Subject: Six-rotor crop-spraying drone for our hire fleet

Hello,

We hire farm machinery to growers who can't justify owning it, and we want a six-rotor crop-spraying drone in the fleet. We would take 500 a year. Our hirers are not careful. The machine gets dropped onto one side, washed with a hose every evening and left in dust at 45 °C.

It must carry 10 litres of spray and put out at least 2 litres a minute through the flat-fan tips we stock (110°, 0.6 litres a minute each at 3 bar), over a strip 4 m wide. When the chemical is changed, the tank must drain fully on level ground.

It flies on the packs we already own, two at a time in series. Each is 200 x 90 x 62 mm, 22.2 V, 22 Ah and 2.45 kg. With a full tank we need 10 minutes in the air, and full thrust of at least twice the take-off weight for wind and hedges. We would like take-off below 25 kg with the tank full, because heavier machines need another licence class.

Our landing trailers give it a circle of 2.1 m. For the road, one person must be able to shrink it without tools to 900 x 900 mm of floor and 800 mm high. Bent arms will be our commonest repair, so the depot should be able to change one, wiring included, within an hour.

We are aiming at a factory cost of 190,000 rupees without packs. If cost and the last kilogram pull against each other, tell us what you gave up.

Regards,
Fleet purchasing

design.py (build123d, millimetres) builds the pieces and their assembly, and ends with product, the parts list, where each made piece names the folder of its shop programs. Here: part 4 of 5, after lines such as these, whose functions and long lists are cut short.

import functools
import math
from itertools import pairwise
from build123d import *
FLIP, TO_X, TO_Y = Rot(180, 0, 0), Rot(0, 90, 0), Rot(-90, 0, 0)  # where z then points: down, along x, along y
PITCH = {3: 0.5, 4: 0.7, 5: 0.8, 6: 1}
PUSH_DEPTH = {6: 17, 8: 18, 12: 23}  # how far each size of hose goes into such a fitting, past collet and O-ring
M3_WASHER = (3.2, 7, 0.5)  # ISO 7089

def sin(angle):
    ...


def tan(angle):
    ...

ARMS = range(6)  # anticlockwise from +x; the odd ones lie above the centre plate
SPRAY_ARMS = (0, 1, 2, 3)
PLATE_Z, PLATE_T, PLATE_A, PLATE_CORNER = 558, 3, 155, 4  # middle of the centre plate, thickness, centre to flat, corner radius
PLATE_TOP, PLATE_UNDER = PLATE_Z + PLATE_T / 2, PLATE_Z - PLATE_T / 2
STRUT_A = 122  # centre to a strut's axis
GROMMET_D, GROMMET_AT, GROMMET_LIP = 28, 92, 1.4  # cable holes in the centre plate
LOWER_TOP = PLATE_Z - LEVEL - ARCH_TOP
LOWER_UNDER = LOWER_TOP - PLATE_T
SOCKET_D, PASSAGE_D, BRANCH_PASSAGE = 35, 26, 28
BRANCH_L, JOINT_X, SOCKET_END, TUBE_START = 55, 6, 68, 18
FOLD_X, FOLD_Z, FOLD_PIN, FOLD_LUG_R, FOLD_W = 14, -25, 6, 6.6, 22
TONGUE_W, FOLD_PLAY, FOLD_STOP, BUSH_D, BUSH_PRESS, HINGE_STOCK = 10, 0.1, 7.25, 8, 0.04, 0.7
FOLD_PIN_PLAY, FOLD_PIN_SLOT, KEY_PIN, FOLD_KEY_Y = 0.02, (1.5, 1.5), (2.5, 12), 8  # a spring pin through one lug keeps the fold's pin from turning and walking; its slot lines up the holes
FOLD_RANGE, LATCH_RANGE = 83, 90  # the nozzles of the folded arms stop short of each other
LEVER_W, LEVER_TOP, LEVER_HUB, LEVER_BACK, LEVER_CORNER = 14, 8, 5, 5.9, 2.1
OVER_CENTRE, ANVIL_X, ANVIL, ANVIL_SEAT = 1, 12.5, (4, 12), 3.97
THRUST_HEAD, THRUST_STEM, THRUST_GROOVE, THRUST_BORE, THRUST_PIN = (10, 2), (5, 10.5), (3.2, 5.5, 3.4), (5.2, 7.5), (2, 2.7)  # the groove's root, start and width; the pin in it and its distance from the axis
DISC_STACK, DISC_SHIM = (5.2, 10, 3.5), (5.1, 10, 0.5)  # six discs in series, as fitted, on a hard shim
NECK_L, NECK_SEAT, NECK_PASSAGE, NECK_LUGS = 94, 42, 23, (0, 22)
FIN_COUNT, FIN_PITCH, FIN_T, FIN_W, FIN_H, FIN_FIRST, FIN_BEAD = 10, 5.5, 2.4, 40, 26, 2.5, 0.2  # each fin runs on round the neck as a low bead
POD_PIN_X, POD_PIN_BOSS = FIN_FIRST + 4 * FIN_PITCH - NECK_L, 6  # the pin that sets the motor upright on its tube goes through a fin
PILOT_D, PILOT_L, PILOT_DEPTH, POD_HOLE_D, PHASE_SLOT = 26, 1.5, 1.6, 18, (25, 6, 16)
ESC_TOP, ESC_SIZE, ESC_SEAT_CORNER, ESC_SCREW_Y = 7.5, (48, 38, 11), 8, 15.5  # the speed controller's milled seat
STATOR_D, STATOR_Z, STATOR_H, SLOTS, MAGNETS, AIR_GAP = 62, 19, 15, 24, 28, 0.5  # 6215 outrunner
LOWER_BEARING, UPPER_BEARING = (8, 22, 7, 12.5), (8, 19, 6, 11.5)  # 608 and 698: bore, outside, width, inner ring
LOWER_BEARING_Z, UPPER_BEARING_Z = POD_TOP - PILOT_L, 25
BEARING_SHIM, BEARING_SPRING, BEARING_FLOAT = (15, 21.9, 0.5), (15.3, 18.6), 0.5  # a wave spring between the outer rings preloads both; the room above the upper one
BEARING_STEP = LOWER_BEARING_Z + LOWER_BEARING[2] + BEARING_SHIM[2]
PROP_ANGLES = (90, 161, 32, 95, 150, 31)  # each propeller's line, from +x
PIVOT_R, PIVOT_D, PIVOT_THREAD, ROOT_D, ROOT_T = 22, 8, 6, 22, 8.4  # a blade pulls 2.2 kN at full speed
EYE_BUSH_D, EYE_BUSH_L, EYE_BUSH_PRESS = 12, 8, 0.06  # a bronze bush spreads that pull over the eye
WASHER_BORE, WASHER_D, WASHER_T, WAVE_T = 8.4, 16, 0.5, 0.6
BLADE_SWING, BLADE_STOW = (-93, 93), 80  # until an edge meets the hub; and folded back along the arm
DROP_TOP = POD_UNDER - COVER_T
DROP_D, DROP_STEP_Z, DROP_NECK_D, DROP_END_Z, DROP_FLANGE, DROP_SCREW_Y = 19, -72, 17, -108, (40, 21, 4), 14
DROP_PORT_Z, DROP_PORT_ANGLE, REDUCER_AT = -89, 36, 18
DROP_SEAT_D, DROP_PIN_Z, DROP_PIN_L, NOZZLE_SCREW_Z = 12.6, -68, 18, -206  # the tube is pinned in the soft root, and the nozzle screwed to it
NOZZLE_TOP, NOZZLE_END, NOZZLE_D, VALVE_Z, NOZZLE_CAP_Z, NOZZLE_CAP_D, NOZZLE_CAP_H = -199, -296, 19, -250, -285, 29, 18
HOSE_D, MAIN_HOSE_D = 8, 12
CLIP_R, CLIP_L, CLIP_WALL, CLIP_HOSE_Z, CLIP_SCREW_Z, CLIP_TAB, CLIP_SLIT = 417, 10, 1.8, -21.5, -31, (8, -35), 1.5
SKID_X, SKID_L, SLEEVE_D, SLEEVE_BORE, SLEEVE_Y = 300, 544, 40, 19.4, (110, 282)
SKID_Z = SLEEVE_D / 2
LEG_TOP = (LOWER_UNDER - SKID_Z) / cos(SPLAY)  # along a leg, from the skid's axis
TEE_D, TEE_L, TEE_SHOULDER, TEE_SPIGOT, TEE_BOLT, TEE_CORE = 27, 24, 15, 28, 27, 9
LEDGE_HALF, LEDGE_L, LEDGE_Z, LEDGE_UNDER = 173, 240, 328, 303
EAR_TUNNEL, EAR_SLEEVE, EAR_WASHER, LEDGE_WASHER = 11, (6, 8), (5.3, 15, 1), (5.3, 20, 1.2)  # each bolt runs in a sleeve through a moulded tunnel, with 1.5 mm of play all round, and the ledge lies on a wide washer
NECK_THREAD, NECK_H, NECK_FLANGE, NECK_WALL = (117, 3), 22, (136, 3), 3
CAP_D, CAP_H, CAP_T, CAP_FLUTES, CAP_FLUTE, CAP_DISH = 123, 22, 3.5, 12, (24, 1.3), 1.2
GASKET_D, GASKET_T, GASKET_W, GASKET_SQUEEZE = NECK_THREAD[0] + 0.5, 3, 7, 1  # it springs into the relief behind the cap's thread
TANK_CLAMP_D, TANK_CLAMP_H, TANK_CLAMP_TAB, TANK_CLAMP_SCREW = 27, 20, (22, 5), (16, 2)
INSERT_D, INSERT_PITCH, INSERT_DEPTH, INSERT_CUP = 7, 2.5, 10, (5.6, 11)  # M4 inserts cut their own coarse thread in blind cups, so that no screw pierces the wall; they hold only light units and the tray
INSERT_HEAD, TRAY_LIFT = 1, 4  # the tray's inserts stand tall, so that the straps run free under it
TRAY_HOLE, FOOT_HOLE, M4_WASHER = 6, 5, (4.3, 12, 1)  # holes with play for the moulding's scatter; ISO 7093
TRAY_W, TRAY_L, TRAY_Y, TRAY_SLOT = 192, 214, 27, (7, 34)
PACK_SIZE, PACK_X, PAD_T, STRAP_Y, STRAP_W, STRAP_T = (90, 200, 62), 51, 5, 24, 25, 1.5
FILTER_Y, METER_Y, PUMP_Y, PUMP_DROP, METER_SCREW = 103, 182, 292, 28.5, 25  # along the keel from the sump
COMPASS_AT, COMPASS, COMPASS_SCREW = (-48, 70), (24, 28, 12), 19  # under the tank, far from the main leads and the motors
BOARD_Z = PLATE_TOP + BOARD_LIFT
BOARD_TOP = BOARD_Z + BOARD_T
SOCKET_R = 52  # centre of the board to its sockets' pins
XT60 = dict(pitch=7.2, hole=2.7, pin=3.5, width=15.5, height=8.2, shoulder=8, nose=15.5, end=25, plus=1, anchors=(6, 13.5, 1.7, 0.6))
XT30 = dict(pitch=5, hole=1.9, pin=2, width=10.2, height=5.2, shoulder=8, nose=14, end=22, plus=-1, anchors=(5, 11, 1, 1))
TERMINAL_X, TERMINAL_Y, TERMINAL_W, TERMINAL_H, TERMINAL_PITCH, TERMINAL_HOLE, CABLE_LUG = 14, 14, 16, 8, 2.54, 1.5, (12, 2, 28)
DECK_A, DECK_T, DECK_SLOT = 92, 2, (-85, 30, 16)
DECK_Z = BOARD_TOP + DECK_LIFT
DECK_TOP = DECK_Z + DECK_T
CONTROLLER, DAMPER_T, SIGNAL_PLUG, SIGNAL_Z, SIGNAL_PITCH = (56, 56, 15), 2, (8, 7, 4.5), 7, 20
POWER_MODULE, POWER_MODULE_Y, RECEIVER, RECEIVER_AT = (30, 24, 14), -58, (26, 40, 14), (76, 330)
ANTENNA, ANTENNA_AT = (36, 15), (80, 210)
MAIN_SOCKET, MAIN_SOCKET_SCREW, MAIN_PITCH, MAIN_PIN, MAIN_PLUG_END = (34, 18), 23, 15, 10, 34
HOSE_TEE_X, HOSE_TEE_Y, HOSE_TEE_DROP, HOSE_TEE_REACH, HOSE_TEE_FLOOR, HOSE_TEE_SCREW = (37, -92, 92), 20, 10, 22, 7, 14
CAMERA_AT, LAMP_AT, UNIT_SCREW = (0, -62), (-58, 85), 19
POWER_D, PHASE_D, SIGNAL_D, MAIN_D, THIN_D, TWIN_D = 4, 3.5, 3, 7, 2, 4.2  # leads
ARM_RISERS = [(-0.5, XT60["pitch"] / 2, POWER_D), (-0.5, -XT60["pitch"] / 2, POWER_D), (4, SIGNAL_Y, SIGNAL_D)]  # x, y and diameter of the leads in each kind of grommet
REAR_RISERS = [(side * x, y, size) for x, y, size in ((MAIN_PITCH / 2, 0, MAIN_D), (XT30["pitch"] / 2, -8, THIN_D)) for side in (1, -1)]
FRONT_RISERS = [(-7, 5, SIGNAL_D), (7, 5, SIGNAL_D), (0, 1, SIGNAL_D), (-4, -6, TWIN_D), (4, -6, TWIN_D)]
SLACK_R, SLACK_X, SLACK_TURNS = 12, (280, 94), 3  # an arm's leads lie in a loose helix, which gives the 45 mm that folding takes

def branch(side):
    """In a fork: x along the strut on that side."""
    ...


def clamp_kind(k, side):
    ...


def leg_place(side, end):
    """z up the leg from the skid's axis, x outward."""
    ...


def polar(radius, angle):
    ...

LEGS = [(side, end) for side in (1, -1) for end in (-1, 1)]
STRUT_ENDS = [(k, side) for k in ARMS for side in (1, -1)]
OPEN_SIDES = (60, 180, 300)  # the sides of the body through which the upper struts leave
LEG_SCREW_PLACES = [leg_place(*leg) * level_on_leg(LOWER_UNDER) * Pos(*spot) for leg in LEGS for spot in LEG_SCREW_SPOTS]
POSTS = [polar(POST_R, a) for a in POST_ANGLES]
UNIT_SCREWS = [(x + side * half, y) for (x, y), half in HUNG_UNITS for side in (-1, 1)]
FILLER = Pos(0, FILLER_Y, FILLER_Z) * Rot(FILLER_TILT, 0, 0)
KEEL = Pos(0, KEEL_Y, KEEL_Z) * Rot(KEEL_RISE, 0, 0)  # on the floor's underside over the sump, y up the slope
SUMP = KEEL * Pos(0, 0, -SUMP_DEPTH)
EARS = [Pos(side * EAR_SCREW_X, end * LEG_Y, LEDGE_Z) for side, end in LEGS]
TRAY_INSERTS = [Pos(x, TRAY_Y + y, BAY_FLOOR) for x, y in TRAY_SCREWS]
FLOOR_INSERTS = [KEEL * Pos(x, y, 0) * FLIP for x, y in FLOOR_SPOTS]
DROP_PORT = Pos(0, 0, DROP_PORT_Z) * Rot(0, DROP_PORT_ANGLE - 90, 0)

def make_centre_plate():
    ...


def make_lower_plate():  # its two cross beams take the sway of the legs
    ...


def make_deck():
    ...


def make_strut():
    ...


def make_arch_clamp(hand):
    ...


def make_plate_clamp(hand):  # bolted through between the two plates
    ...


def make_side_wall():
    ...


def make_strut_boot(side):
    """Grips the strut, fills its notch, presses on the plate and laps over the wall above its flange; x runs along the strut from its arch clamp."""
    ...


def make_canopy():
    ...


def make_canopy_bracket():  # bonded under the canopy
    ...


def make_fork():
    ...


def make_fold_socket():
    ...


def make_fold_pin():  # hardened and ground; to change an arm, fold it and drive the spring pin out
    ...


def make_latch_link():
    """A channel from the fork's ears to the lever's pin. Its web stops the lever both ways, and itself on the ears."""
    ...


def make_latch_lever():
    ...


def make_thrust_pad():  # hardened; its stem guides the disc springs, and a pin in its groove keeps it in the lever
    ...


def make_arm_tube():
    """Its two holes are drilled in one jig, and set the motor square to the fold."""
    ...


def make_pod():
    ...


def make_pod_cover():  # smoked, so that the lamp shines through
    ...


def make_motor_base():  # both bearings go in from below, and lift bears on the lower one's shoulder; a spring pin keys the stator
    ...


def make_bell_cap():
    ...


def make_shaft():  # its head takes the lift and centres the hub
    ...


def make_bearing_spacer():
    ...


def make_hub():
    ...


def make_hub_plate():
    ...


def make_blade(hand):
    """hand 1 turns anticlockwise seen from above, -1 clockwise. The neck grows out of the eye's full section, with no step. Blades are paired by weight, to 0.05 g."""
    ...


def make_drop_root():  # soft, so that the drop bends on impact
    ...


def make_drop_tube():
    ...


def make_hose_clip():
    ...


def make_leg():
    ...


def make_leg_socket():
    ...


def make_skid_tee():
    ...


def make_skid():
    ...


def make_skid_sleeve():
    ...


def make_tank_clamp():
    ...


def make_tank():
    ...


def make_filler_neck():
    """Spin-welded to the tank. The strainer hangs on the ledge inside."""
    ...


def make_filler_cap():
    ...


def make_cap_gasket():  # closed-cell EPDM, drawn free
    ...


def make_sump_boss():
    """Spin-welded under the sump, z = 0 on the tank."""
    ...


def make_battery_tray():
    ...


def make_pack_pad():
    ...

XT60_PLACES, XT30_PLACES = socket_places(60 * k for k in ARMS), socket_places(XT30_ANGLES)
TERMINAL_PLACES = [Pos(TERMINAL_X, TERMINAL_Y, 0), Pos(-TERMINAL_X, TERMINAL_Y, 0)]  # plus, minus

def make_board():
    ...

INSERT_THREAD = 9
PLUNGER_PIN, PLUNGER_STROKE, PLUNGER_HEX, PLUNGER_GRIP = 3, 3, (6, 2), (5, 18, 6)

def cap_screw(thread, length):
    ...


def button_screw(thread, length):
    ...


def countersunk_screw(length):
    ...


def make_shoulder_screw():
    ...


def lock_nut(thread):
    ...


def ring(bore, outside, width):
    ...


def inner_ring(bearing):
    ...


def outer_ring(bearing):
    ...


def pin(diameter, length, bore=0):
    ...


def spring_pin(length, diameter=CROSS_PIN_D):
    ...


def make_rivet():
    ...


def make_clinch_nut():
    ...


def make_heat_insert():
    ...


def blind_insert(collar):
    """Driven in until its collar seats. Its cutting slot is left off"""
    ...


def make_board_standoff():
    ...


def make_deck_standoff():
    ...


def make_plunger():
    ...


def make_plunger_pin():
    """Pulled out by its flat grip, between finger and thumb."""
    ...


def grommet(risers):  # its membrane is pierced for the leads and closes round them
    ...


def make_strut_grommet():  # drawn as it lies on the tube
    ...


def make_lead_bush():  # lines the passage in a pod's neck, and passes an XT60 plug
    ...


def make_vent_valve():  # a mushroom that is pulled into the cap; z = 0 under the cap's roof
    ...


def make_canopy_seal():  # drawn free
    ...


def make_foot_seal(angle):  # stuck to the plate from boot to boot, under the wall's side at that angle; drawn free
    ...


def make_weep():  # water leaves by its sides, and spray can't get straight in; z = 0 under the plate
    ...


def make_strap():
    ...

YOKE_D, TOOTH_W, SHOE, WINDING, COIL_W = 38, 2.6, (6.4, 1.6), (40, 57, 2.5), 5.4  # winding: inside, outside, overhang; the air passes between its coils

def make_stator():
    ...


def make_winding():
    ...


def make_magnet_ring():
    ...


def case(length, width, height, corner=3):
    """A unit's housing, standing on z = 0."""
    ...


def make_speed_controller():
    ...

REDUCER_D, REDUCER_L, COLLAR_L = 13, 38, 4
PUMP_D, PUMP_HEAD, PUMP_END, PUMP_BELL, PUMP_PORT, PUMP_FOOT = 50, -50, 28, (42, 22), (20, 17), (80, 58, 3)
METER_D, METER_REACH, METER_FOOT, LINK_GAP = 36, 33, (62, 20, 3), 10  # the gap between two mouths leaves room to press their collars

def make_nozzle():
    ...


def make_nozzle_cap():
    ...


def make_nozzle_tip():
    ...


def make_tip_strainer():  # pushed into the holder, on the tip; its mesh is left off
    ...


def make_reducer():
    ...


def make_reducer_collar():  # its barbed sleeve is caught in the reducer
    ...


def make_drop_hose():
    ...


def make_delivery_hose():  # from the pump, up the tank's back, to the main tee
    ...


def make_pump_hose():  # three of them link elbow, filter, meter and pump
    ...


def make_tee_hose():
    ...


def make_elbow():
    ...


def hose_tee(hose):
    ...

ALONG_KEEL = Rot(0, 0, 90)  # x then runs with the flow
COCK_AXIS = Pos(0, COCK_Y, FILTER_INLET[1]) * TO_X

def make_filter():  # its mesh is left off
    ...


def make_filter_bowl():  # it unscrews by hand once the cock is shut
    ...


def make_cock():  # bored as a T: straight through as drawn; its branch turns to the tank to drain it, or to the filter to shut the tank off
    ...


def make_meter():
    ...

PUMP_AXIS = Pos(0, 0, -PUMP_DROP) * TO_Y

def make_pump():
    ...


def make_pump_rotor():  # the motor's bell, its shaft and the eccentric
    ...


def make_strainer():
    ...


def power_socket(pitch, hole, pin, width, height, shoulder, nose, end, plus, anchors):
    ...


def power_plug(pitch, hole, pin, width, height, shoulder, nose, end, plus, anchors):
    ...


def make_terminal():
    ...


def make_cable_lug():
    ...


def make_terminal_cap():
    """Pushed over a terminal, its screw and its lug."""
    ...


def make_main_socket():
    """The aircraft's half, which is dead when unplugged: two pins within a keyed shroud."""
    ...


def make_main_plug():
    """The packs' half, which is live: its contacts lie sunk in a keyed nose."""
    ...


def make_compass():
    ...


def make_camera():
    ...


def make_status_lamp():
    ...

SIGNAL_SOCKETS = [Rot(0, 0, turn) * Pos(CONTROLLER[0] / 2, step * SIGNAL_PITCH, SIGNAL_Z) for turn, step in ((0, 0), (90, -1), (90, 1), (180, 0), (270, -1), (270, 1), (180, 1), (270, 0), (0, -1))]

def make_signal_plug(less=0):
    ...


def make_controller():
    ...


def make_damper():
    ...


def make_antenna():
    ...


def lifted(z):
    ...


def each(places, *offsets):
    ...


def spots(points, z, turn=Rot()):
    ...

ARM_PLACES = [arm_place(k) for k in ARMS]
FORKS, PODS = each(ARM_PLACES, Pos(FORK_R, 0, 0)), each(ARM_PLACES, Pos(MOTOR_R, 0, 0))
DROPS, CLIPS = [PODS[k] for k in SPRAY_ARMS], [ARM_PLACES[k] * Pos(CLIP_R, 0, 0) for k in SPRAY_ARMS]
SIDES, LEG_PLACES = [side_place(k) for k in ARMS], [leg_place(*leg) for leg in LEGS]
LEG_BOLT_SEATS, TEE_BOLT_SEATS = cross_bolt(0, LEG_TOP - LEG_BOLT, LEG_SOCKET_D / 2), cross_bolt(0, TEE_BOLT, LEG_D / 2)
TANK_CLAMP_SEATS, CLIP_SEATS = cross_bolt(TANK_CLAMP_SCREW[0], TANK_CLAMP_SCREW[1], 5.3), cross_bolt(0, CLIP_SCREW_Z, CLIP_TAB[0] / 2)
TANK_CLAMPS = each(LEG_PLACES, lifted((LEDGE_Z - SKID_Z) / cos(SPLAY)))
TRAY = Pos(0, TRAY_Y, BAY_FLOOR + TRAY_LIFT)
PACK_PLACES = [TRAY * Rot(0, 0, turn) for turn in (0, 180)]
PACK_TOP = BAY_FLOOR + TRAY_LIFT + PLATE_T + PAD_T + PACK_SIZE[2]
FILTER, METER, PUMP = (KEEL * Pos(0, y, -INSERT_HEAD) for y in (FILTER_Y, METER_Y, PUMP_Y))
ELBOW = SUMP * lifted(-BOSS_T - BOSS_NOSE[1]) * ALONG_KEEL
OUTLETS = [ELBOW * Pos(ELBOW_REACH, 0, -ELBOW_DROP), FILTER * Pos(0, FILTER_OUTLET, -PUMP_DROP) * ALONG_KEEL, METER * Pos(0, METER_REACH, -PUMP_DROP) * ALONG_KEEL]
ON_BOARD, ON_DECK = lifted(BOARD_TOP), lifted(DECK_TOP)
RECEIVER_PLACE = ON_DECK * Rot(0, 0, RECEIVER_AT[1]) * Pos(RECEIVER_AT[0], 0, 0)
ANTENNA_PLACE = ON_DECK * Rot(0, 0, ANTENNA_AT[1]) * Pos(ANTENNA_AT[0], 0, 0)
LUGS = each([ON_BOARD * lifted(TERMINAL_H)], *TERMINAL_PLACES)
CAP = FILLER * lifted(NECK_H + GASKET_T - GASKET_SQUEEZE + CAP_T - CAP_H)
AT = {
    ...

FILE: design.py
    "Drop root": DROPS, "Drop screw": each(DROPS, *spots([(0, -DROP_SCREW_Y), (0, DROP_SCREW_Y)], DROP_TOP - DROP_FLANGE[2], FLIP)),
    "Drop tube": DROPS, "Drop pin": each(DROPS, Pos(0, -DROP_PIN_L / 2, DROP_PIN_Z) * TO_Y), "Drop hose": DROPS,
    "Nozzle": DROPS, "Nozzle screw": each(DROPS, Pos(-NOZZLE_D / 2, 0, NOZZLE_SCREW_Z) * TO_X * FLIP), "Nozzle cap": DROPS, "Nozzle tip": [Pos(drop.position) for drop in DROPS],
    "Tip strainer": each(DROPS, lifted(NOZZLE_END)), "Reducer": each(DROPS, DROP_PORT * lifted(REDUCER_AT)), "Reducer collar": each(DROPS, DROP_PORT * lifted(REDUCER_AT + REDUCER_L - COLLAR_L)),
    "Hose clip": CLIPS, "Clip screw": each(CLIPS, CLIP_SEATS[0]), "Clip nut": each(CLIPS, CLIP_SEATS[1]),

    "Leg socket": each(LEG_PLACES, lifted(LEG_TOP)), "Leg screw": each(LEG_SCREW_PLACES, lifted(PLATE_T)), "Leg": each(LEG_PLACES, lifted(TEE_SHOULDER)),
    "Leg bolt": each(LEG_PLACES, LEG_BOLT_SEATS[0]), "Leg nut": each(LEG_PLACES, LEG_BOLT_SEATS[1]),
    "Skid tee": LEG_PLACES, "Tee bolt": each(LEG_PLACES, TEE_BOLT_SEATS[0]), "Tee nut": each(LEG_PLACES, TEE_BOLT_SEATS[1]),
    "Skid": [leg_place(side, 0) * Pos(0, -SKID_L / 2, 0) * TO_Y for side in (1, -1)], "Skid screw": each(LEG_PLACES, lifted(-TEE_D / 2) * FLIP),
    "Skid sleeve": [Pos(side * SKID_X, end * SLEEVE_Y[0], SKID_Z) * Rot(-90 * end, 0, 0) for side, end in LEGS],
    "Tank clamp": TANK_CLAMPS, "Tank clamp screw": each(TANK_CLAMPS, TANK_CLAMP_SEATS[0]), "Tank clamp nut": each(TANK_CLAMPS, TANK_CLAMP_SEATS[1]),

    "Tank": [Pos()], "Ear sleeve": each(EARS, lifted(LEDGE_UNDER - LEDGE_Z)), "Ear washer": each(EARS, lifted(TANK_CLAMP_TAB[1])), "Ear screw": each(EARS, lifted(TANK_CLAMP_TAB[1] + EAR_WASHER[2])),
    "Ledge washer": each(EARS, lifted(LEDGE_UNDER - LEDGE_Z) * FLIP), "Ear nut": each(EARS, lifted(LEDGE_UNDER - LEDGE_Z - LEDGE_WASHER[2]) * FLIP),
    "Tray insert": TRAY_INSERTS, "Tray washer": each(TRAY_INSERTS, lifted(TRAY_LIFT + PLATE_T)), "Tray screw": each(TRAY_INSERTS, lifted(TRAY_LIFT + PLATE_T + M4_WASHER[2])),
    "Tank insert": FLOOR_INSERTS, "Tank screw": each(FLOOR_INSERTS, lifted(INSERT_HEAD + PLATE_T)),
    "Filler neck": [FILLER], "Strainer": [FILLER * lifted(NECK_FLANGE[1])],
    "Filler cap": [CAP], "Cap gasket": [FILLER * lifted(NECK_H - GASKET_SQUEEZE)], "Vent valve": [CAP * lifted(CAP_H - CAP_T + CAP_DISH)],
    "Sump boss": [SUMP], "Outlet elbow": [ELBOW], "Filter": [FILTER], "Filter bowl": [FILTER], "Cock": [FILTER * COCK_AXIS], "Flow meter": [METER], "Pump": [PUMP], "Pump rotor": [PUMP * PUMP_AXIS],
    "Pump hose": each(OUTLETS, Pos(-PUSH_DEPTH[MAIN_HOSE_D], 0, 0) * TO_X), "Compass": [KEEL * Pos(*COMPASS_AT, -INSERT_HEAD) * ALONG_KEEL],
    "Main tee": [Pos(HOSE_TEE_X[0], HOSE_TEE_Y, LOWER_UNDER)], "Branch tee": [Pos(x, HOSE_TEE_Y, LOWER_UNDER) for x in HOSE_TEE_X[1:]],
    "Delivery hose": [Pos()], "Tee hose": [Pos(HOSE_TEE_X[0] + HOSE_TEE_REACH - PUSH_DEPTH[HOSE_D], HOSE_TEE_Y, LOWER_UNDER - HOSE_TEE_DROP) * TO_X],
    "Battery tray": [TRAY], "Pack pad": each(PACK_PLACES, Pos(PACK_X, 0, PLATE_T)), "Battery pack": each(PACK_PLACES, Pos(PACK_X, 0, PLATE_T + PAD_T)),
    "Pack strap": each(PACK_PLACES, Pos(0, -STRAP_Y, 0), Pos(0, STRAP_Y, 0)),

    "Distribution board": [lifted(BOARD_Z)], "Board standoff": spots(POSTS, PLATE_TOP), "Deck standoff": spots(POSTS, BOARD_TOP),
    "Standoff screw": spots(POSTS, PLATE_UNDER, FLIP) + spots(POSTS, DECK_TOP), "Deck": [lifted(DECK_Z)],
    "Arm socket": each([ON_BOARD], *XT60_PLACES), "Service socket": each([ON_BOARD], *XT30_PLACES), "Main terminal": each([ON_BOARD], *TERMINAL_PLACES),
    "Cable lug": LUGS, "Terminal screw": each(LUGS, lifted(CABLE_LUG[1])),
    "Main socket": [Pos(0, GROMMET_AT, LOWER_UNDER)], "Camera": [Pos(*CAMERA_AT, LOWER_UNDER)], "Status lamp": [Pos(*LAMP_AT, LOWER_UNDER)], "Unit screw": spots(UNIT_SCREWS, LOWER_TOP),
    "Damping pad": [ON_DECK], "Flight controller": [ON_DECK], "Signal plug": each([ON_DECK], *SIGNAL_SOCKETS),
    "Power module": [ON_DECK * Pos(0, POWER_MODULE_Y, 0)], "Receiver": [RECEIVER_PLACE], "Satellite antenna": [ANTENNA_PLACE],
}
AT |= {"Terminal cap": AT["Main terminal"], "Lower race": AT["Lower bearing"], "Upper race": AT["Upper bearing"], "Arm plug": AT["Arm socket"], "Service plug": AT["Service socket"], "Main plug": AT["Main socket"]}


def copies(piece, name):
    return [place * piece for place in AT[name]]


# Names, joints, leads and steps of assembly

def every(*names):
    return [f"{name}-{n + 1}" for name in names for n in range(len(AT[name]))]


def share(k, parts, *names):
    """The copies that belong to one of so many like groups."""
    return [copy for name in names for size in [len(AT[name]) // parts] for copy in every(name)[k * size:(k + 1) * size]]


def of_arm(k, *names):
    return share(k, len(ARMS), *names)


def of_drop(k, *names):
    return share(k, len(SPRAY_ARMS), *names)


def of_propeller(k, *kinds):
    """Its "hub", "hub plate" or "blade" copies: black and anticlockwise on the lower arms, bright and clockwise on the upper."""
    return share(k // 2, len(ARMS) // 2, *(f"{(('Anticlockwise', 'Clockwise') if kind == 'blade' else ('Black', 'Bright'))[k % 2]} {kind}" for kind in kinds))


def clamp_of(k, side):
    kind = clamp_kind(k, side)
    return every(kind)[[end for end in STRUT_ENDS if clamp_kind(*end) == kind].index((k, side))]


def strut_of(k, side):
    return every("Strut")[k if side > 0 else k - 2]


def boot_of(k, side):
    """Only the upper struts pass through the wall."""
    return [every("Strut boot left" if side > 0 else "Strut boot right")[k // 2]] * (k % 2)


def place_of(copy):
    name, number = copy.rsplit("-", 1)
    return AT[name][int(number) - 1]


def point(place, *xyz):
    return [round(v, 3) for v in (place * Pos(*xyz)).position]


def way(place, *xyz):
    return [round(v, 5) for v in (place * Pos(*xyz)).position - place.position]


def hinge(name, on, moves, place, axis, **more):
    return {"name": name, "type": "hinge", "on": on, "moves": moves, "at": point(place, 0, 0, 0), "axis": way(place, *axis), **more}


def pairs(first, second, join):
    """Each copy of the first piece with its share of the second's."""
    return [[copy, other, join] for n, copy in enumerate(every(first)) for other in share(n, len(AT[first]), second)]


def put(names, axis=(0, 0, 1), travel=40):
    """Steps that bring copies in along that axis of their own places, together where the ways are alike."""
    steps = {}
    for copy in names:
        steps.setdefault(tuple(round(v, 4) + 0 for v in way(place_of(copy), *axis)), []).append(copy)
    return [{"put": group, "from": list(direction), "travel": travel} for direction, group in steps.items()]


def in_turn(names, axis=(0, 0, 1), travel=40):
    return [step for copy in names for step in put([copy], axis, travel)]


def group(name, first, *steps):
    return {"group": name, "steps": [{"put": first}, *(step for some in steps for step in some)]}


def bring(name, direction, travel):
    return [{"put": [f"@{name}"], "from": list(direction), "travel": travel}]


def on(body, place, *points):
    return [(body, (place * Pos(*xyz)).position) for xyz in points]


def lead(diameter, finish, *stretches, radius=None):
    """A cable or hose through corners, each rounded as widely as its neighbours allow, up to that radius."""
    bodies, corners = zip(*(corner for stretch in stretches for corner in stretch))
    legs = [b - a for a, b in pairwise(corners)]
    bends = [0, *(tan(a.get_angle(b) / 2) for a, b in pairwise(legs)), 0]
    room = [0.96 * leg.length / max(a + b, 1e-6) for leg, (a, b) in zip(legs, pairwise(bends))]
    through = [(bodies[0], corners[0], legs[0])]
    for body, corner, bend, (before, after), limits in zip(bodies[1:], corners[1:], bends[1:], pairwise(legs), pairwise(room)):
        back = bend * min(radius or 3.4 * diameter, *limits)
        through += [(body, corner - before.normalized() * back, before), (body, corner + after.normalized() * back, after)] if back > 0.5 else [(body, corner, before.normalized() + after.normalized())]
    through.append((bodies[-1], corners[-1], legs[-1]))
    return {"d": diameter, "finish": finish, "through": [[body, [round(v, 2) for v in spot], [round(v, 4) for v in heading.normalized()]] for body, spot, heading in through]}


def twin_lead(*stretches):
    """Two thin leads side by side."""
    return [lead(THIN_D, finish, *([(body, corner + Vector(1, 1, 1) * 0.75 * pole) for body, corner in stretch] for stretch in stretches)) for pole, finish in POLES.items()]


POLES = {1: "red rubber", -1: "black rubber"}
SIGNAL, HOSE = "dark grey rubber", "clear"


def arm_lead(k, side, across, z, outward):
    """From the speed controller past the pod's pin, along the arm, over the fold and into one strut."""
    (start, end), quarters, phase = SLACK_X, 4 * SLACK_TURNS, math.degrees(math.atan2(z, across))
    slack = [(start + n * (end - start) / quarters, *(polar(SLACK_R, phase + 90 * n) if n % quarters else (across, z))) for n in range(quarters + 1)]
    return [on(f"arm {k + 1}", PODS[k], (-ESC_SIZE[0] / 2, across, 1 + z / 6), (-NECK_SEAT, across, 1 + z / 6), (POD_PIN_X + 5, across, z)), on(f"arm {k + 1}", FORKS[k], *slack, (SOCKET_END / 2, across, z)),
            on("frame", FORKS[k], (0, across, z)), on("frame", FORKS[k] * branch(side), (BRANCH_L, -side * outward, 0))]


def arm_leads(k):
    """Power leaves by the anticlockwise strut, the signal by the other, each through the slot in its middle; the lower arms' leads come up through a grommet."""
    level, plug_z, over_deck, outward = ARM_PLACES[k].position.Z, BOARD_TOP + XT60["height"] / 2, DECK_TOP + SIGNAL_Z, 6.5
    leads = []
    for (pole, finish), (x, y, _) in zip(POLES.items(), ARM_RISERS):
        rise = [(GROMMET_AT + x, y, level), (GROMMET_AT + x, y, plug_z)] if k % 2 == 0 else [(GROMMET_AT + 6, y, level), (GROMMET_AT - 8, y, plug_z)]
        aside = outward + pole * 0.55 * POWER_D
        leads.append(lead(POWER_D, finish, *arm_lead(k, 1, -pole * POWER_D, -7, aside), on("frame", Rot(0, 0, 60 * (k + 1)), (STRUT_A + aside, y, level), *rise, (SOCKET_R + XT60["end"], y, plug_z))))
    x, y, _ = ARM_RISERS[2]
    leads.append(lead(SIGNAL_D, SIGNAL, *arm_lead(k, -1, 0, 6, outward), on("frame", Rot(0, 0, 60 * (k - 1)), (STRUT_A + outward, y, level), (GROMMET_AT + x, y, level), (GROMMET_AT + x, y, over_deck)),
                      on("frame", AT["Signal plug"][(k - 1) % 6], (18, 0, 0), (SIGNAL_PLUG[0] / 2, 0, 0))))
    return leads + [lead(PHASE_D, "black rubber", on(f"arm {k + 1}", PODS[k], (PHASE_SLOT[0] - 2.8, y, ESC_TOP), (PHASE_SLOT[0] + 1.5, y, STATOR_Z - WINDING[2]))) for y in (-4.5, 0, 4.5)]


def spray_hose(k):
    """From a branch tee, under the fold and through the clip to the reducer."""
    tee, under = AT["Branch tee"][k < 2] * lifted(-HOSE_TEE_DROP), FOLD_Z - FOLD_LUG_R - HOSE_D / 2 - 1.5
    start = [(0, HOSE_TEE_FLOOR, 0), (0, 120, 0)] if k in (1, 2) else [((1 if k == 0 else -1) * x, 0, 0) for x in (HOSE_TEE_REACH - PUSH_DEPTH[HOSE_D], 60)]
    return lead(HOSE_D, HOSE, on("frame", tee, *start), on("frame", FORKS[k], (-25, 0, under)), on(f"arm {k + 1}", FORKS[k], (40, 0, under)),
                on(f"arm {k + 1}", CLIPS[k], (-22, 0, CLIP_HOSE_Z), (55, 0, CLIP_HOSE_Z)), on(f"arm {k + 1}", AT["Reducer collar"][k], (0, 0, 36), (0, 0, COLLAR_L - PUSH_DEPTH[HOSE_D])), radius=200)


def body_leads():
    def frame(*points):
        return on("frame", Pos(), *points)

    def down_the_back(x, z, *end):
        """end: its way on under the keel."""
        keel = on("frame", KEEL, (x, PUMP_Y + 36, pump_z), *end)
        return frame((x, 116, z), (x, 116, LOWER_UNDER - 22), (x, keel[0][1].Y, LOWER_UNDER - 38)) + keel

    pump_z, tee_z, deck_z, plug_z = -INSERT_HEAD - PUMP_DROP, LOWER_UNDER - HOSE_TEE_DROP, DECK_TOP + SIGNAL_Z, BOARD_TOP + XT30["height"] / 2
    module, slot, service, pack, pack_z = POWER_MODULE_Y - POWER_MODULE[1] / 2, DECK_SLOT[0] - 2, SOCKET_R + XT30["end"], TRAY_Y + PACK_SIZE[1] / 2, PACK_TOP - 10
    motor, plug, pump_y = 3 - PUMP_D / 2, CONTROLLER[0] / 2 + SIGNAL_PLUG[0] / 2, GROMMET_AT + REAR_RISERS[-1][1]
    to_pump, to_meter, to_compass, to_lamp, to_camera = ((x, y - GROMMET_AT) for x, y, _ in FRONT_RISERS)
    compass_x, compass_y, compass_z, tee_floor = COMPASS_AT[0] - COMPASS[1] / 2, COMPASS_AT[1], -INSERT_HEAD - COMPASS[2] / 2, HOSE_TEE_REACH - PUSH_DEPTH[HOSE_D]
    leads = [lead(MAIN_D, POLES[1], frame((25, pack, pack_z), (25, pack + 28, pack_z), (-25, pack + 28, pack_z), (-25, pack, pack_z)))]
    for (pole, finish), lug in zip(POLES.items(), LUGS):
        x, thin, barrel = pole * MAIN_PITCH / 2, pole * XT30["plus"] * XT30["pitch"] / 2, MAIN_D / 2 + 1
        leads += [
            lead(MAIN_D, finish, frame((pole * 75, pack, pack_z), (pole * 75, pack + 28, pack_z), (pole * 55, pack + 28, pack_z + 55), (x, GROMMET_AT, pack_z + 55), (x, GROMMET_AT, LOWER_UNDER - MAIN_PLUG_END))),
            lead(MAIN_D, finish, frame((x, GROMMET_AT, LOWER_TOP + 6), (x, GROMMET_AT, lug.position.Z + barrel)), on("frame", lug, (0, CABLE_LUG[2] + 8, barrel), (0, CABLE_LUG[2] - 3, barrel))),
            lead(THIN_D, finish, frame((thin, -service, plug_z), (thin, slot, plug_z), (thin, slot, deck_z), (thin, module, deck_z))),
            lead(THIN_D, finish, frame((-thin, service, plug_z), (-thin, pump_y, plug_z), (-thin, pump_y, PLATE_UNDER - 14 + thin), (thin - 41, pump_y, PLATE_UNDER - 14 + thin)),
                 down_the_back(thin - 41, PLATE_UNDER - 14 + thin, (thin - 41, PUMP_Y + 18 + thin, pump_z), (motor, PUMP_Y + 18 + thin, pump_z)))]
    leads += [
        lead(SIGNAL_D, SIGNAL, frame((to_pump[0], module, deck_z), (*to_pump, deck_z), (*to_pump, LOWER_TOP + 17), (-48, -40, LOWER_TOP + 17)), down_the_back(-48, LOWER_TOP + 17, (-48, PUMP_Y + 10, pump_z), (motor, PUMP_Y + 10, pump_z))),
        lead(SIGNAL_D, SIGNAL, frame((to_meter[0], module, deck_z), (*to_meter, deck_z), (*to_meter, LOWER_TOP + 13), (-52, -30, LOWER_TOP + 13)), down_the_back(-52, LOWER_TOP + 13, (-52, METER_Y, pump_z), (-METER_D / 2, METER_Y, pump_z))),
        lead(SIGNAL_D, SIGNAL, frame((to_compass[0], module, deck_z + 4), (*to_compass, deck_z + 4), (*to_compass, LOWER_TOP + 21), (-80, -60, LOWER_TOP + 21)),
             down_the_back(-80, LOWER_TOP + 21, (-80, compass_y + 60, pump_z), (-80, compass_y, compass_z), (compass_x, compass_y, compass_z))),
        *twin_lead(frame((-11, module, deck_z), (-11, slot, deck_z), (*to_lamp, PLATE_TOP + 4), (*to_lamp, LOWER_TOP + 9), (LAMP_AT[0], -40, LOWER_TOP + 9), (LAMP_AT[0], 116, LOWER_TOP + 9),
                         (LAMP_AT[0], 116, LOWER_UNDER - 6), (LAMP_AT[0], LAMP_AT[1] + 12, LOWER_UNDER - 6))),
        *twin_lead(on("frame", RECEIVER_PLACE, (0, -RECEIVER[1] / 2, SIGNAL_Z + 4), (0, -RECEIVER[1], SIGNAL_Z + 4)),
                   frame((11, slot, deck_z + 4), (*to_camera, PLATE_TOP + 4), (*to_camera, LOWER_TOP + 7), (30, -20, LOWER_TOP + 7), (30, -20, LOWER_UNDER - 13), (0, -25, LOWER_UNDER - 13), (0, CAMERA_AT[1] + 12, LOWER_UNDER - 13))),
        lead(SIGNAL_D, SIGNAL, frame((-plug, -SIGNAL_PITCH, deck_z), (-plug - 8, -SIGNAL_PITCH, deck_z)), on("frame", ANTENNA_PLACE, (-ANTENNA[0] / 2, 0, SIGNAL_Z))),
        lead(SIGNAL_D, SIGNAL, frame((0, -plug, deck_z), (0, module + POWER_MODULE[1], deck_z))),
        lead(SIGNAL_D, SIGNAL, frame((plug, -SIGNAL_PITCH, deck_z), (plug + 12.6, -SIGNAL_PITCH, deck_z)), on("frame", RECEIVER_PLACE, (-RECEIVER[0] / 2, 5, SIGNAL_Z))),
        lead(HOSE_D, HOSE, frame((HOSE_TEE_X[0] - tee_floor, HOSE_TEE_Y, tee_z), (HOSE_TEE_X[1] + tee_floor, HOSE_TEE_Y, tee_z)))]
    return leads


BELOW, OUTWARD, INWARD = (0, 0, -1), (1, 0, 0), (-1, 0, 0)


def triangle_steps(name, first, direction):
    """Three struts, each with its grommet, boots and clamps, float in a jig, which draws the three forks home together"""
    arms, forks = ARMS[first::2], every("Fork")[first::2]
    struts = [group(f"strut {k + 1}", of_arm(k, "Strut"), put(of_arm(k, "Strut grommet"), INWARD, 10),
                    *(in_turn([*boot_of(*end), clamp_of(*end)], INWARD, 130) for end in ((k, 1), ((k + 2) % len(ARMS), -1)))) for k in arms]
    into_jig = {"put": [f"@strut {k + 1}" for k in arms], "from": list(direction), "travel": 50, "aside": {fork: way(place_of(fork), 40, 0, 0) for fork in forks}}
    return [group(name, forks, struts, [into_jig], *(put(of_arm(k, "Fork screw"), travel=15) for k in arms)), *bring(name, direction, 70),
            *(step for piece in ("Arch washer", "Arch screw") for step in put([copy for copy in every(piece) if way(place_of(copy), *BELOW) == list(direction)], travel=22))]


def gear_steps():
    """The tank takes its units and clamps while nothing stands over their screws; then come the legs, and on them the lower plate."""
    hoses, up_the_keel = every("Pump hose"), way(KEEL, 0, 1, 0)
    pumping = group("pumping", every("Filter", "Filter bowl", "Cock"), put(hoses[1:2], travel=25), put(every("Flow meter"), (0, 1, 0), 25), put(hoses[2:], travel=25),
                    [{"put": every("Pump", "Pump rotor"), "from": up_the_keel, "travel": 25}])
    tray = group("tray", every("Battery tray"), put(every("Pack pad")), [{"put": every("Pack strap"), "in_place": "wound"}])
    tees = group("tees", every("Main tee"), put(every("Tee hose"), travel=20), put(every("Branch tee")[1:], OUTWARD, 20))
    plate = group("lower plate", every("Lower plate"), put(every("Plate nut"), travel=5), [tees], bring("tees", BELOW, 20),
                  put(every("Main socket", "Camera", "Status lamp") + every("Branch tee")[:1], BELOW, 20), put(every("Unit screw"), travel=12))
    legs = [put(share(n, len(LEGS), "Leg"), BELOW, 230) + put(share(n, len(LEGS), "Leg socket"), travel=55) + in_turn(share(n, len(LEGS), "Leg bolt", "Leg nut"))
            + put(share(n, len(LEGS), "Skid tee"), BELOW) + in_turn(share(n, len(LEGS), "Tee bolt", "Tee nut"), travel=30) for n in range(len(LEGS))]
    gear = group("gear", every("Tank"), put(every("Tray insert", "Tank insert"), travel=60), put(every("Filler neck"), travel=10), put(every("Sump boss"), BELOW, 10),
                 put(every("Outlet elbow", "Compass"), BELOW, 15), put(hoses[:1], travel=25), [pumping], bring("pumping", up_the_keel, 25), put(every("Tank screw"), travel=45),
                 [tray], bring("tray", (0, 0, 1), 45), put(every("Tray washer"), travel=45), put(every("Tray screw"), travel=45), [{"put": every("Tank clamp"), "from": [0, 0, 1], "travel": 45}],
                 *(put(every(name), travel=60) for name in ("Ear sleeve", "Ear washer", "Ear screw", "Ledge washer", "Ear nut")), *legs, [plate], bring("lower plate", (0, 0, 1), 30), put(every("Leg screw"), travel=12),
                 [{"put": every("Delivery hose"), "in_place": "threaded"}],
                 in_turn(every("Tank clamp screw", "Tank clamp nut"), travel=20), put(every("Skid"), travel=380), put(every("Skid screw"), travel=10), put(every("Skid sleeve"), travel=190))
    return [gear, *bring("gear", BELOW, 40), *put(every("Plate washer"), travel=10), *put(every("Plate bolt"), travel=55)]


def arm_steps(k):
    """The motor is built on its pod, the pod on its tube, and the arm is pinned to its fork."""
    def of(*names):
        return of_arm(k, *names)

    bell = group(f"bell {k + 1}", of("Bell cap"), put(of("Shaft")), put(of("Magnet ring"), BELOW, 12))
    cover = group(f"cover {k + 1}", of("Pod cover"), put(of("Cover insert"), travel=12))
    pod = group(f"pod {k + 1}", of("Motor base"), put(of("Upper bearing", "Upper race"), BELOW, 25), in_turn(of("Bearing spring", "Bearing shim", "Bearing spacer"), BELOW, 20),
                put(of("Lower bearing", "Lower race"), BELOW, 12), put(of("Stator key"), travel=25), put(of("Stator", "Winding"), travel=20),
                put(of("Pod"), BELOW, 25), put(of("Base screw"), travel=30), [bell], bring(f"bell {k + 1}", (0, 0, 1), 35), in_turn(of("Shaft washer", "Shaft screw")),
                put(of("Lead bush"), travel=70), put(of("Speed controller"), travel=25), put(of("Controller screw"), travel=25), [cover], bring(f"cover {k + 1}", BELOW, 10), put(of("Cover screw"), travel=12))
    clip = put(of_drop(k, "Hose clip"), OUTWARD, 190) + in_turn(of_drop(k, "Clip screw", "Clip nut"), travel=15) if k in SPRAY_ARMS else []
    arm = group(f"arm {k + 1}", of("Fold socket"), put(of("Fold bush", "Anvil"), travel=20), put(of("Arm tube"), travel=60), put(of("Spring pin", "Socket screw")), clip,
                [pod], bring(f"pod {k + 1}", way(FORKS[k], *OUTWARD), 60), put(of("Pod pin"), travel=45), put(of("Pod screw"), travel=15))
    thrust = group(f"pad {k + 1}", of("Thrust pad"), in_turn(of("Disc springs", "Disc shim"), travel=15))
    latch = group(f"latch {k + 1}", of("Latch lever"), [thrust], bring(f"pad {k + 1}", way(FORKS[k], *INWARD), 12), put(of("Pad pin"), travel=18), put(of("Latch link"), travel=20), put(of("Lever rivet"), travel=25))
    return [arm, *bring(f"arm {k + 1}", way(FORKS[k], *OUTWARD), 30), *put(of("Fold pin"), travel=25), *put(of("Fold key"), BELOW, 18),
            latch, *bring(f"latch {k + 1}", (0, 0, 1), 25), *put(of("Link rivet"), travel=25), *put(of("Plunger", "Plunger pin"), BELOW, 35)]


def drop_steps(k):
    """The root is screwed on first, while a driver can pass it."""
    def of(*names):
        return of_drop(k, *names)

    return [*put(of("Drop root"), BELOW, 20), *put(of("Drop screw"), travel=12), *put(of("Drop tube"), BELOW, 50), *put(of("Drop pin"), travel=25), {"put": of("Drop hose"), "in_place": "threaded"},
            *put(of("Nozzle", "Nozzle cap", "Nozzle tip", "Tip strainer"), BELOW, 35), *put(of("Nozzle screw"), travel=10), *put(of("Reducer", "Reducer collar"), travel=20)]


def bushed_blades(k):
    return [list(pair) for pair in zip(of_propeller(k, "blade"), of_arm(k, "Blade bush"))]


def propeller_steps(k):
    blades = {f"blade {k + 1}{letter}": pair for letter, pair in zip("ab", bushed_blades(k))}
    propeller = group(f"propeller {k + 1}", of_propeller(k, "hub"), put(of_arm(k, "Blade washer")[::2], travel=15),
                      *([group(name, [blade], put([bush], travel=12)), *bring(name, (0, 0, 1), 25)] for name, (blade, bush) in blades.items()),
                      put(of_arm(k, "Blade washer")[1::2], travel=10), put(of_arm(k, "Wave washer"), travel=10), put(of_propeller(k, "hub plate"), travel=10), put(of_arm(k, "Blade screw"), travel=20))
    return [propeller, *bring(f"propeller {k + 1}", (0, 0, 1), 20), *put(of_arm(k, "Hub screw"), travel=25)]


def made(folder, material, finish, **more):
    return {"folder": folder, "material": material, "finish": finish, **more}


def unit(name, material, finish, grams, *threads, **more):
    return {"bought": name, "material": material, "finish": finish, "grams": grams, **({"threads": list(threads)} if threads else {}), **more}


def locked(screw):
    """A screw that has no lock nut."""
    return {"bought": f"{screw} stainless with locking patch"}


def thread(male, diameter, pitch, start, end, x=0, y=0):
    return {"male": male, "d": diameter, "pitch": pitch, "from": [x, y, start], "to": [x, y, end]}


def insert_threads(collar):
    return thread(False, 4, PITCH[4], collar, collar - INSERT_THREAD), thread(True, INSERT_D, -INSERT_PITCH, 0, -INSERT_DEPTH)


def tapped_foot(half, y=0):
    return [thread(False, 3, 0.5, 0, -5.5, side * half, y) for side in (-1, 1)]


if __name__ == "__main__":
    assembly = Compound(children=[
        *copies(make_centre_plate(), "Centre plate"),  # Centre plate
        *copies(make_lower_plate(), "Lower plate"),  # Lower plate
        *copies(grommet(ARM_RISERS), "Grommet"),  # Grommet
        *copies(grommet(REAR_RISERS), "Rear grommet"),  # Rear grommet
        *copies(grommet(FRONT_RISERS), "Front grommet"),  # Front grommet
        *copies(make_strut(), "Strut"),  # Strut
        *copies(make_strut_grommet(), "Strut grommet"),  # Strut grommet
        *copies(make_strut_boot(1), "Strut boot left"),  # Strut boot left
        *copies(make_strut_boot(-1), "Strut boot right"),  # Strut boot right
        *copies(make_arch_clamp(1), "Arch clamp left"),  # Arch clamp left
        *copies(make_arch_clamp(-1), "Arch clamp right"),  # Arch clamp right

        *copies(ring(*M3_WASHER), "Arch washer"),  # Arch washer
        *copies(button_screw(3, 20), "Arch screw"),  # Arch screw
        *copies(make_plate_clamp(1), "Plate clamp left"),  # Plate clamp left
        *copies(make_plate_clamp(-1), "Plate clamp right"),  # Plate clamp right
        *copies(ring(*M3_WASHER), "Plate washer"),  # Plate washer
        *copies(cap_screw(3, 50), "Plate bolt"),  # Plate bolt
        *copies(make_clinch_nut(), "Plate nut"),  # Plate nut
        *copies(make_side_wall(), "Side wall"),  # Side wall
        *copies(button_screw(3, 12), "Wall screw"),  # Wall screw
        *copies(lock_nut(3), "Wall nut"),  # Wall nut
        *copies(make_foot_seal(0), "Long foot seal"),  # Long foot seal
        *copies(make_foot_seal(OPEN_SIDES[0]), "Short foot seal"),  # Short foot seal
        *copies(make_weep(), "Drain hood"),  # Drain hood
        *copies(make_canopy(), "Canopy"),  # Canopy
        *copies(make_canopy_seal(), "Canopy seal"),  # Canopy seal
        *copies(make_canopy_bracket(), "Canopy bracket"),  # Canopy bracket
        *copies(make_clinch_nut(), "Clinch nut"),  # Clinch nut
        *copies(button_screw(3, 6), "Canopy screw"),  # Canopy screw
        *copies(make_fork(), "Fork"),  # Fork
        *copies(cap_screw(3, 12), "Fork screw"),  # Fork screw
        *copies(make_fold_socket(), "Fold socket"),  # Fold socket
        *copies(cap_screw(3, 12), "Socket screw"),  # Socket screw
        *copies(make_fold_pin(), "Fold pin"),  # Fold pin
        *copies(spring_pin(KEY_PIN[1], KEY_PIN[0]), "Fold key"),  # Fold key
        *copies(ring(FOLD_PIN - FOLD_PIN_PLAY, BUSH_D + BUSH_PRESS, TONGUE_W), "Fold bush"),  # Fold bush
        *copies(make_latch_link(), "Latch link"),  # Latch link
        *copies(make_latch_lever(), "Latch lever"),  # Latch lever
        *copies(make_rivet(), "Link rivet"),  # Link rivet
        *copies(make_rivet(), "Lever rivet"),  # Lever rivet
        *copies(make_plunger(), "Plunger"),  # Plunger
        *copies(make_plunger_pin(), "Plunger pin"),  # Plunger pin
        *copies(pin(*ANVIL), "Anvil"),  # Anvil
        *copies(make_thrust_pad(), "Thrust pad"),  # Thrust pad
        *copies(ring(*DISC_STACK), "Disc springs"),  # Disc springs
        *copies(ring(*DISC_SHIM), "Disc shim"),  # Disc shim
        *copies(spring_pin(LEVER_W, THRUST_PIN[0]), "Pad pin"),  # Pad pin
        *copies(make_arm_tube(), "Arm tube"),  # Arm tube
        *copies(spring_pin(SOCKET_D), "Spring pin"),  # Spring pin
        *copies(make_pod(), "Pod"),  # Pod
        *copies(cap_screw(3, 12), "Pod screw"),  # Pod screw
        *copies(spring_pin(FIN_W), "Pod pin"),  # Pod pin
        *copies(make_lead_bush(), "Lead bush"),  # Lead bush
        *copies(make_speed_controller(), "Speed controller"),  # Speed controller
        *copies(button_screw(3, 16), "Controller screw"),  # Controller screw
        *copies(make_pod_cover(), "Pod cover"),  # Pod cover
        *copies(button_screw(3, 8), "Cover screw"),  # Cover screw
        *copies(make_heat_insert(), "Cover insert"),  # Cover insert
        *copies(make_motor_base(), "Motor base"),  # Motor base
        *copies(button_screw(3, 8), "Base screw"),  # Base screw
        *copies(make_stator(), "Stator"),  # Stator
        *copies(make_winding(), "Winding"),  # Winding
        *copies(spring_pin(KEY_PIN[1], KEY_PIN[0]), "Stator key"),  # Stator key
        *copies(outer_ring(LOWER_BEARING), "Lower bearing"),  # Lower bearing
        *copies(inner_ring(LOWER_BEARING), "Lower race"),  # Lower race
        *copies(outer_ring(UPPER_BEARING), "Upper bearing"),  # Upper bearing
        *copies(inner_ring(UPPER_BEARING), "Upper race"),  # Upper race
        *copies(make_bearing_spacer(), "Bearing spacer"),  # Bearing spacer
        *copies(ring(*BEARING_SHIM), "Bearing shim"),  # Bearing shim
        *copies(ring(*BEARING_SPRING, UPPER_BEARING_Z - BEARING_STEP), "Bearing spring"),  # Bearing spring
        *copies(make_bell_cap(), "Bell cap"),  # Bell cap
        *copies(make_magnet_ring(), "Magnet ring"),  # Magnet ring
        *copies(make_shaft(), "Shaft"),  # Shaft
        *copies(ring(*M4_WASHER), "Shaft washer"),  # Shaft washer
        *copies(button_screw(4, 8), "Shaft screw"),  # Shaft screw
        *copies(make_hub(), "Black hub"),  # Black hub
        *copies(make_hub(), "Bright hub"),  # Bright hub
        *copies(make_hub_plate(), "Black hub plate"),  # Black hub plate
        *copies(make_hub_plate(), "Bright hub plate"),  # Bright hub plate
        *copies(button_screw(3, 25), "Hub screw"),  # Hub screw
        *copies(make_blade(1), "Anticlockwise blade"),  # Anticlockwise blade
        *copies(make_blade(-1), "Clockwise blade"),  # Clockwise blade
        *copies(ring(PIVOT_D + 0.02, EYE_BUSH_D + EYE_BUSH_PRESS, EYE_BUSH_L), "Blade bush"),  # Blade bush
        *copies(make_shoulder_screw(), "Blade screw"),  # Blade screw
        *copies(ring(WASHER_BORE, WASHER_D, WASHER_T), "Blade washer"),  # Blade washer
        *copies(ring(WASHER_BORE, WASHER_D, WAVE_T), "Wave washer"),  # Wave washer
        *copies(make_drop_root(), "Drop root"),  # Drop root
        *copies(button_screw(3, 8), "Drop screw"),  # Drop screw
        *copies(make_drop_tube(), "Drop tube"),  # Drop tube
        *copies(spring_pin(DROP_PIN_L), "Drop pin"),  # Drop pin
        *copies(make_drop_hose(), "Drop hose"),  # Drop hose
        *copies(make_nozzle(), "Nozzle"),  # Nozzle
        *copies(button_screw(3, 5), "Nozzle screw"),  # Nozzle screw
        *copies(make_nozzle_cap(), "Nozzle cap"),  # Nozzle cap
        *copies(make_nozzle_tip(), "Nozzle tip"),  # Nozzle tip
        *copies(make_tip_strainer(), "Tip strainer"),  # Tip strainer
        *copies(make_reducer(), "Reducer"),  # Reducer
        *copies(make_reducer_collar(), "Reducer collar"),  # Reducer collar
        *copies(make_hose_clip(), "Hose clip"),  # Hose clip
        *copies(cap_screw(3, 14), "Clip screw"),  # Clip screw
        *copies(lock_nut(3), "Clip nut"),  # Clip nut
        *copies(make_leg_socket(), "Leg socket"),  # Leg socket
        *copies(countersunk_screw(8), "Leg screw"),  # Leg screw
        *copies(make_leg(), "Leg"),  # Leg
        *copies(cap_screw(4, 35), "Leg bolt"),  # Leg bolt
        *copies(lock_nut(4), "Leg nut"),  # Leg nut
        *copies(make_skid_tee(), "Skid tee"),  # Skid tee
        *copies(button_screw(3, 25), "Tee bolt"),  # Tee bolt
        *copies(lock_nut(3), "Tee nut"),  # Tee nut
        *copies(make_skid(), "Skid"),  # Skid
        *copies(button_screw(3, 6), "Skid screw"),  # Skid screw
        *copies(make_skid_sleeve(), "Skid sleeve"),  # Skid sleeve
        *copies(make_tank_clamp(), "Tank clamp"),  # Tank clamp
        *copies(cap_screw(3, 16), "Tank clamp screw"),  # Tank clamp screw
        *copies(lock_nut(3), "Tank clamp nut"),  # Tank clamp nut
        *copies(make_tank(), "Tank"),  # Tank
        *copies(ring(*EAR_SLEEVE, LEDGE_Z - LEDGE_UNDER + TANK_CLAMP_TAB[1]), "Ear sleeve"),  # Ear sleeve
        *copies(ring(*EAR_WASHER), "Ear washer"),  # Ear washer
        *copies(cap_screw(5, 40), "Ear screw"),  # Ear screw
        *copies(ring(*LEDGE_WASHER), "Ledge washer"),  # Ledge washer
        *copies(lock_nut(5), "Ear nut"),  # Ear nut
        *copies(blind_insert(TRAY_LIFT), "Tray insert"),  # Tray insert
        *copies(ring(*M4_WASHER), "Tray washer"),  # Tray washer
        *copies(button_screw(4, 12), "Tray screw"),  # Tray screw
        *copies(blind_insert(INSERT_HEAD), "Tank insert"),  # Tank insert
        *copies(button_screw(4, 10), "Tank screw"),  # Tank screw
        *copies(make_filler_neck(), "Filler neck"),  # Filler neck
        *copies(make_strainer(), "Strainer"),  # Strainer
        *copies(make_filler_cap(), "Filler cap"),  # Filler cap
        *copies(make_cap_gasket(), "Cap gasket"),  # Cap gasket
        *copies(make_vent_valve(), "Vent valve"),  # Vent valve
        *copies(make_sump_boss(), "Sump boss"),  # Sump boss
        *copies(make_elbow(), "Outlet elbow"),  # Outlet elbow
        *copies(make_filter(), "Filter"),  # Filter
        *copies(make_filter_bowl(), "Filter bowl"),  # Filter bowl
        *copies(make_cock(), "Cock"),  # Cock
        *copies(make_meter(), "Flow meter"),  # Flow meter
        *copies(make_pump(), "Pump"),  # Pump
        *copies(make_pump_rotor(), "Pump rotor"),  # Pump rotor
        *copies(make_pump_hose(), "Pump hose"),  # Pump hose
        *copies(make_delivery_hose(), "Delivery hose"),  # Delivery hose
        *copies(make_compass(), "Compass"),  # Compass
        *copies(hose_tee(MAIN_HOSE_D), "Main tee"),  # Main tee
        *copies(hose_tee(HOSE_D), "Branch tee"),  # Branch tee
        *copies(make_tee_hose(), "Tee hose"),  # Tee hose
        *copies(make_battery_tray(), "Battery tray"),  # Battery tray
        *copies(make_pack_pad(), "Pack pad"),  # Pack pad
        *copies(case(*PACK_SIZE), "Battery pack"),  # Battery pack
        *copies(make_strap(), "Pack strap"),  # Pack strap
        *copies(make_board(), "Distribution board"),  # Distribution board
        *copies(make_board_standoff(), "Board standoff"),  # Board standoff
        *copies(make_deck_standoff(), "Deck standoff"),  # Deck standoff
        *copies(button_screw(3, 6), "Standoff screw"),  # Standoff screw
        *copies(make_deck(), "Deck"),  # Deck
        *copies(power_socket(**XT60), "Arm socket"),  # Arm socket
        *copies(power_plug(**XT60), "Arm plug"),  # Arm plug
        *copies(power_socket(**XT30), "Service socket"),  # Service socket
        *copies(power_plug(**XT30), "Service plug"),  # Service plug
        *copies(make_terminal(), "Main terminal"),  # Main terminal
        *copies(make_cable_lug(), "Cable lug"),  # Cable lug
        *copies(button_screw(6, 8), "Terminal screw"),  # Terminal screw
        *copies(make_terminal_cap(), "Terminal cap"),  # Terminal cap
        *copies(make_main_socket(), "Main socket"),  # Main socket
        *copies(make_main_plug(), "Main plug"),  # Main plug
        *copies(make_camera(), "Camera"),  # Camera
        *copies(make_status_lamp(), "Status lamp"),  # Status lamp
        *copies(button_screw(3, 8), "Unit screw"),  # Unit screw
        *copies(make_damper(), "Damping pad"),  # Damping pad
        *copies(make_controller(), "Flight controller"),  # Flight controller
        *copies(make_signal_plug(), "Signal plug"),  # Signal plug
        *copies(case(*POWER_MODULE), "Power module"),  # Power module
        *copies(case(*RECEIVER), "Receiver"),  # Receiver
        *copies(make_antenna(), "Satellite antenna"),  # Satellite antenna
    ])

    ALUMINIUM, CAST, LAMINATE, NYLON = "aluminium 6061-T6", "aluminium A380", "phenolic laminate", "PA6-GF30"
    BLACK, CHARCOAL, BRIGHT, WHITE, BLACK_PLASTIC = "#212224 anodised", "#333538 anodised", "aluminium", "white paint", "black plastic"
    MOTOR = "frameless outrunner 6215, 180 rpm/V, 24 slots, 28 magnets, 44.4 V, 28 A rated, 60 A peak"
    NOZZLE = "nozzle holder with a socket for 13 mm tube and a push-in collet for 6 mm hose, anti-drip diaphragm valve, 100-mesh tip strainer, bayonet cap and 110-015 flat-fan tip"
    REDUCER, PLUNGER = "push-in reducing union, 8 to 6 mm hose, 10 bar", "sprung index plunger M5 with a flat plastic grip, 3 mm pin, 3 mm stroke, stainless, 3 to 6 N, with locking patch"
    PUMP_UNIT = "diaphragm pump with brushless motor, driver, check valves and a bypass valve that opens at 4.5 bar, 44.4 V 60 W, 5 l/min"
    FILTER_UNIT = "suction filter, 80 mesh, with a screw-on bowl, a three-way stop and drain cock, and push-in ports for 12 mm hose"
    UNPINNED = {k: {f"catch {k + 1}": PLUNGER_STROKE} for k in ARMS}
    UNLATCHED = {k: UNPINNED[k] | {f"link {k + 1}": LATCH_RANGE} for k in ARMS}
    STOWED = {f"blade {k + 1}{letter}": math.copysign(BLADE_STOW, turn * sin(PROP_ANGLES[k] - 60 * k)) for k in ARMS for letter, turn in (("a", 1), ("b", -1))}
    SPIN = {f"rotor {k + 1}": -1 if k % 2 else 1 for k in ARMS}

    product = {
        "name": "Six-rotor crop sprayer, 10 litres",
        "yearly": 500,
        "pieces": {
            "Centre plate": made("centre_plate", LAMINATE, "#2b2b2c plastic"), "Lower plate": made("lower_plate", ALUMINIUM, BLACK),
            "Deck": made("deck", LAMINATE, "#2b2b2c plastic"), "Battery tray": made("battery_tray", LAMINATE, "#2b2b2c plastic"),
            "Strut": made("strut", ALUMINIUM, BLACK), "Arm tube": made("arm_tube", ALUMINIUM, BLACK),
            "Arch clamp left": made("arch_clamp_left", ALUMINIUM, CHARCOAL), "Arch clamp right": made("arch_clamp_right", ALUMINIUM, CHARCOAL),
            "Plate clamp left": made("plate_clamp_left", ALUMINIUM, CHARCOAL), "Plate clamp right": made("plate_clamp_right", ALUMINIUM, CHARCOAL),
            "Strut boot left": made("strut_boot_left", "rubber", "black rubber"), "Strut boot right": made("strut_boot_right", "rubber", "black rubber"),  # EPDM
            "Side wall": made("side_wall", "PP", "#242424 plastic"), "Canopy": made("canopy", "ASA", "white plastic"), "Canopy bracket": made("canopy_bracket", "aluminium 5052-H32", BRIGHT),
            "Fork": made("fork", "aluminium A356", WHITE), "Fold socket": made("fold_socket", CAST, WHITE),
            "Latch link": made("latch_link", "stainless steel 304", WHITE), "Latch lever": made("latch_lever", ALUMINIUM, WHITE),
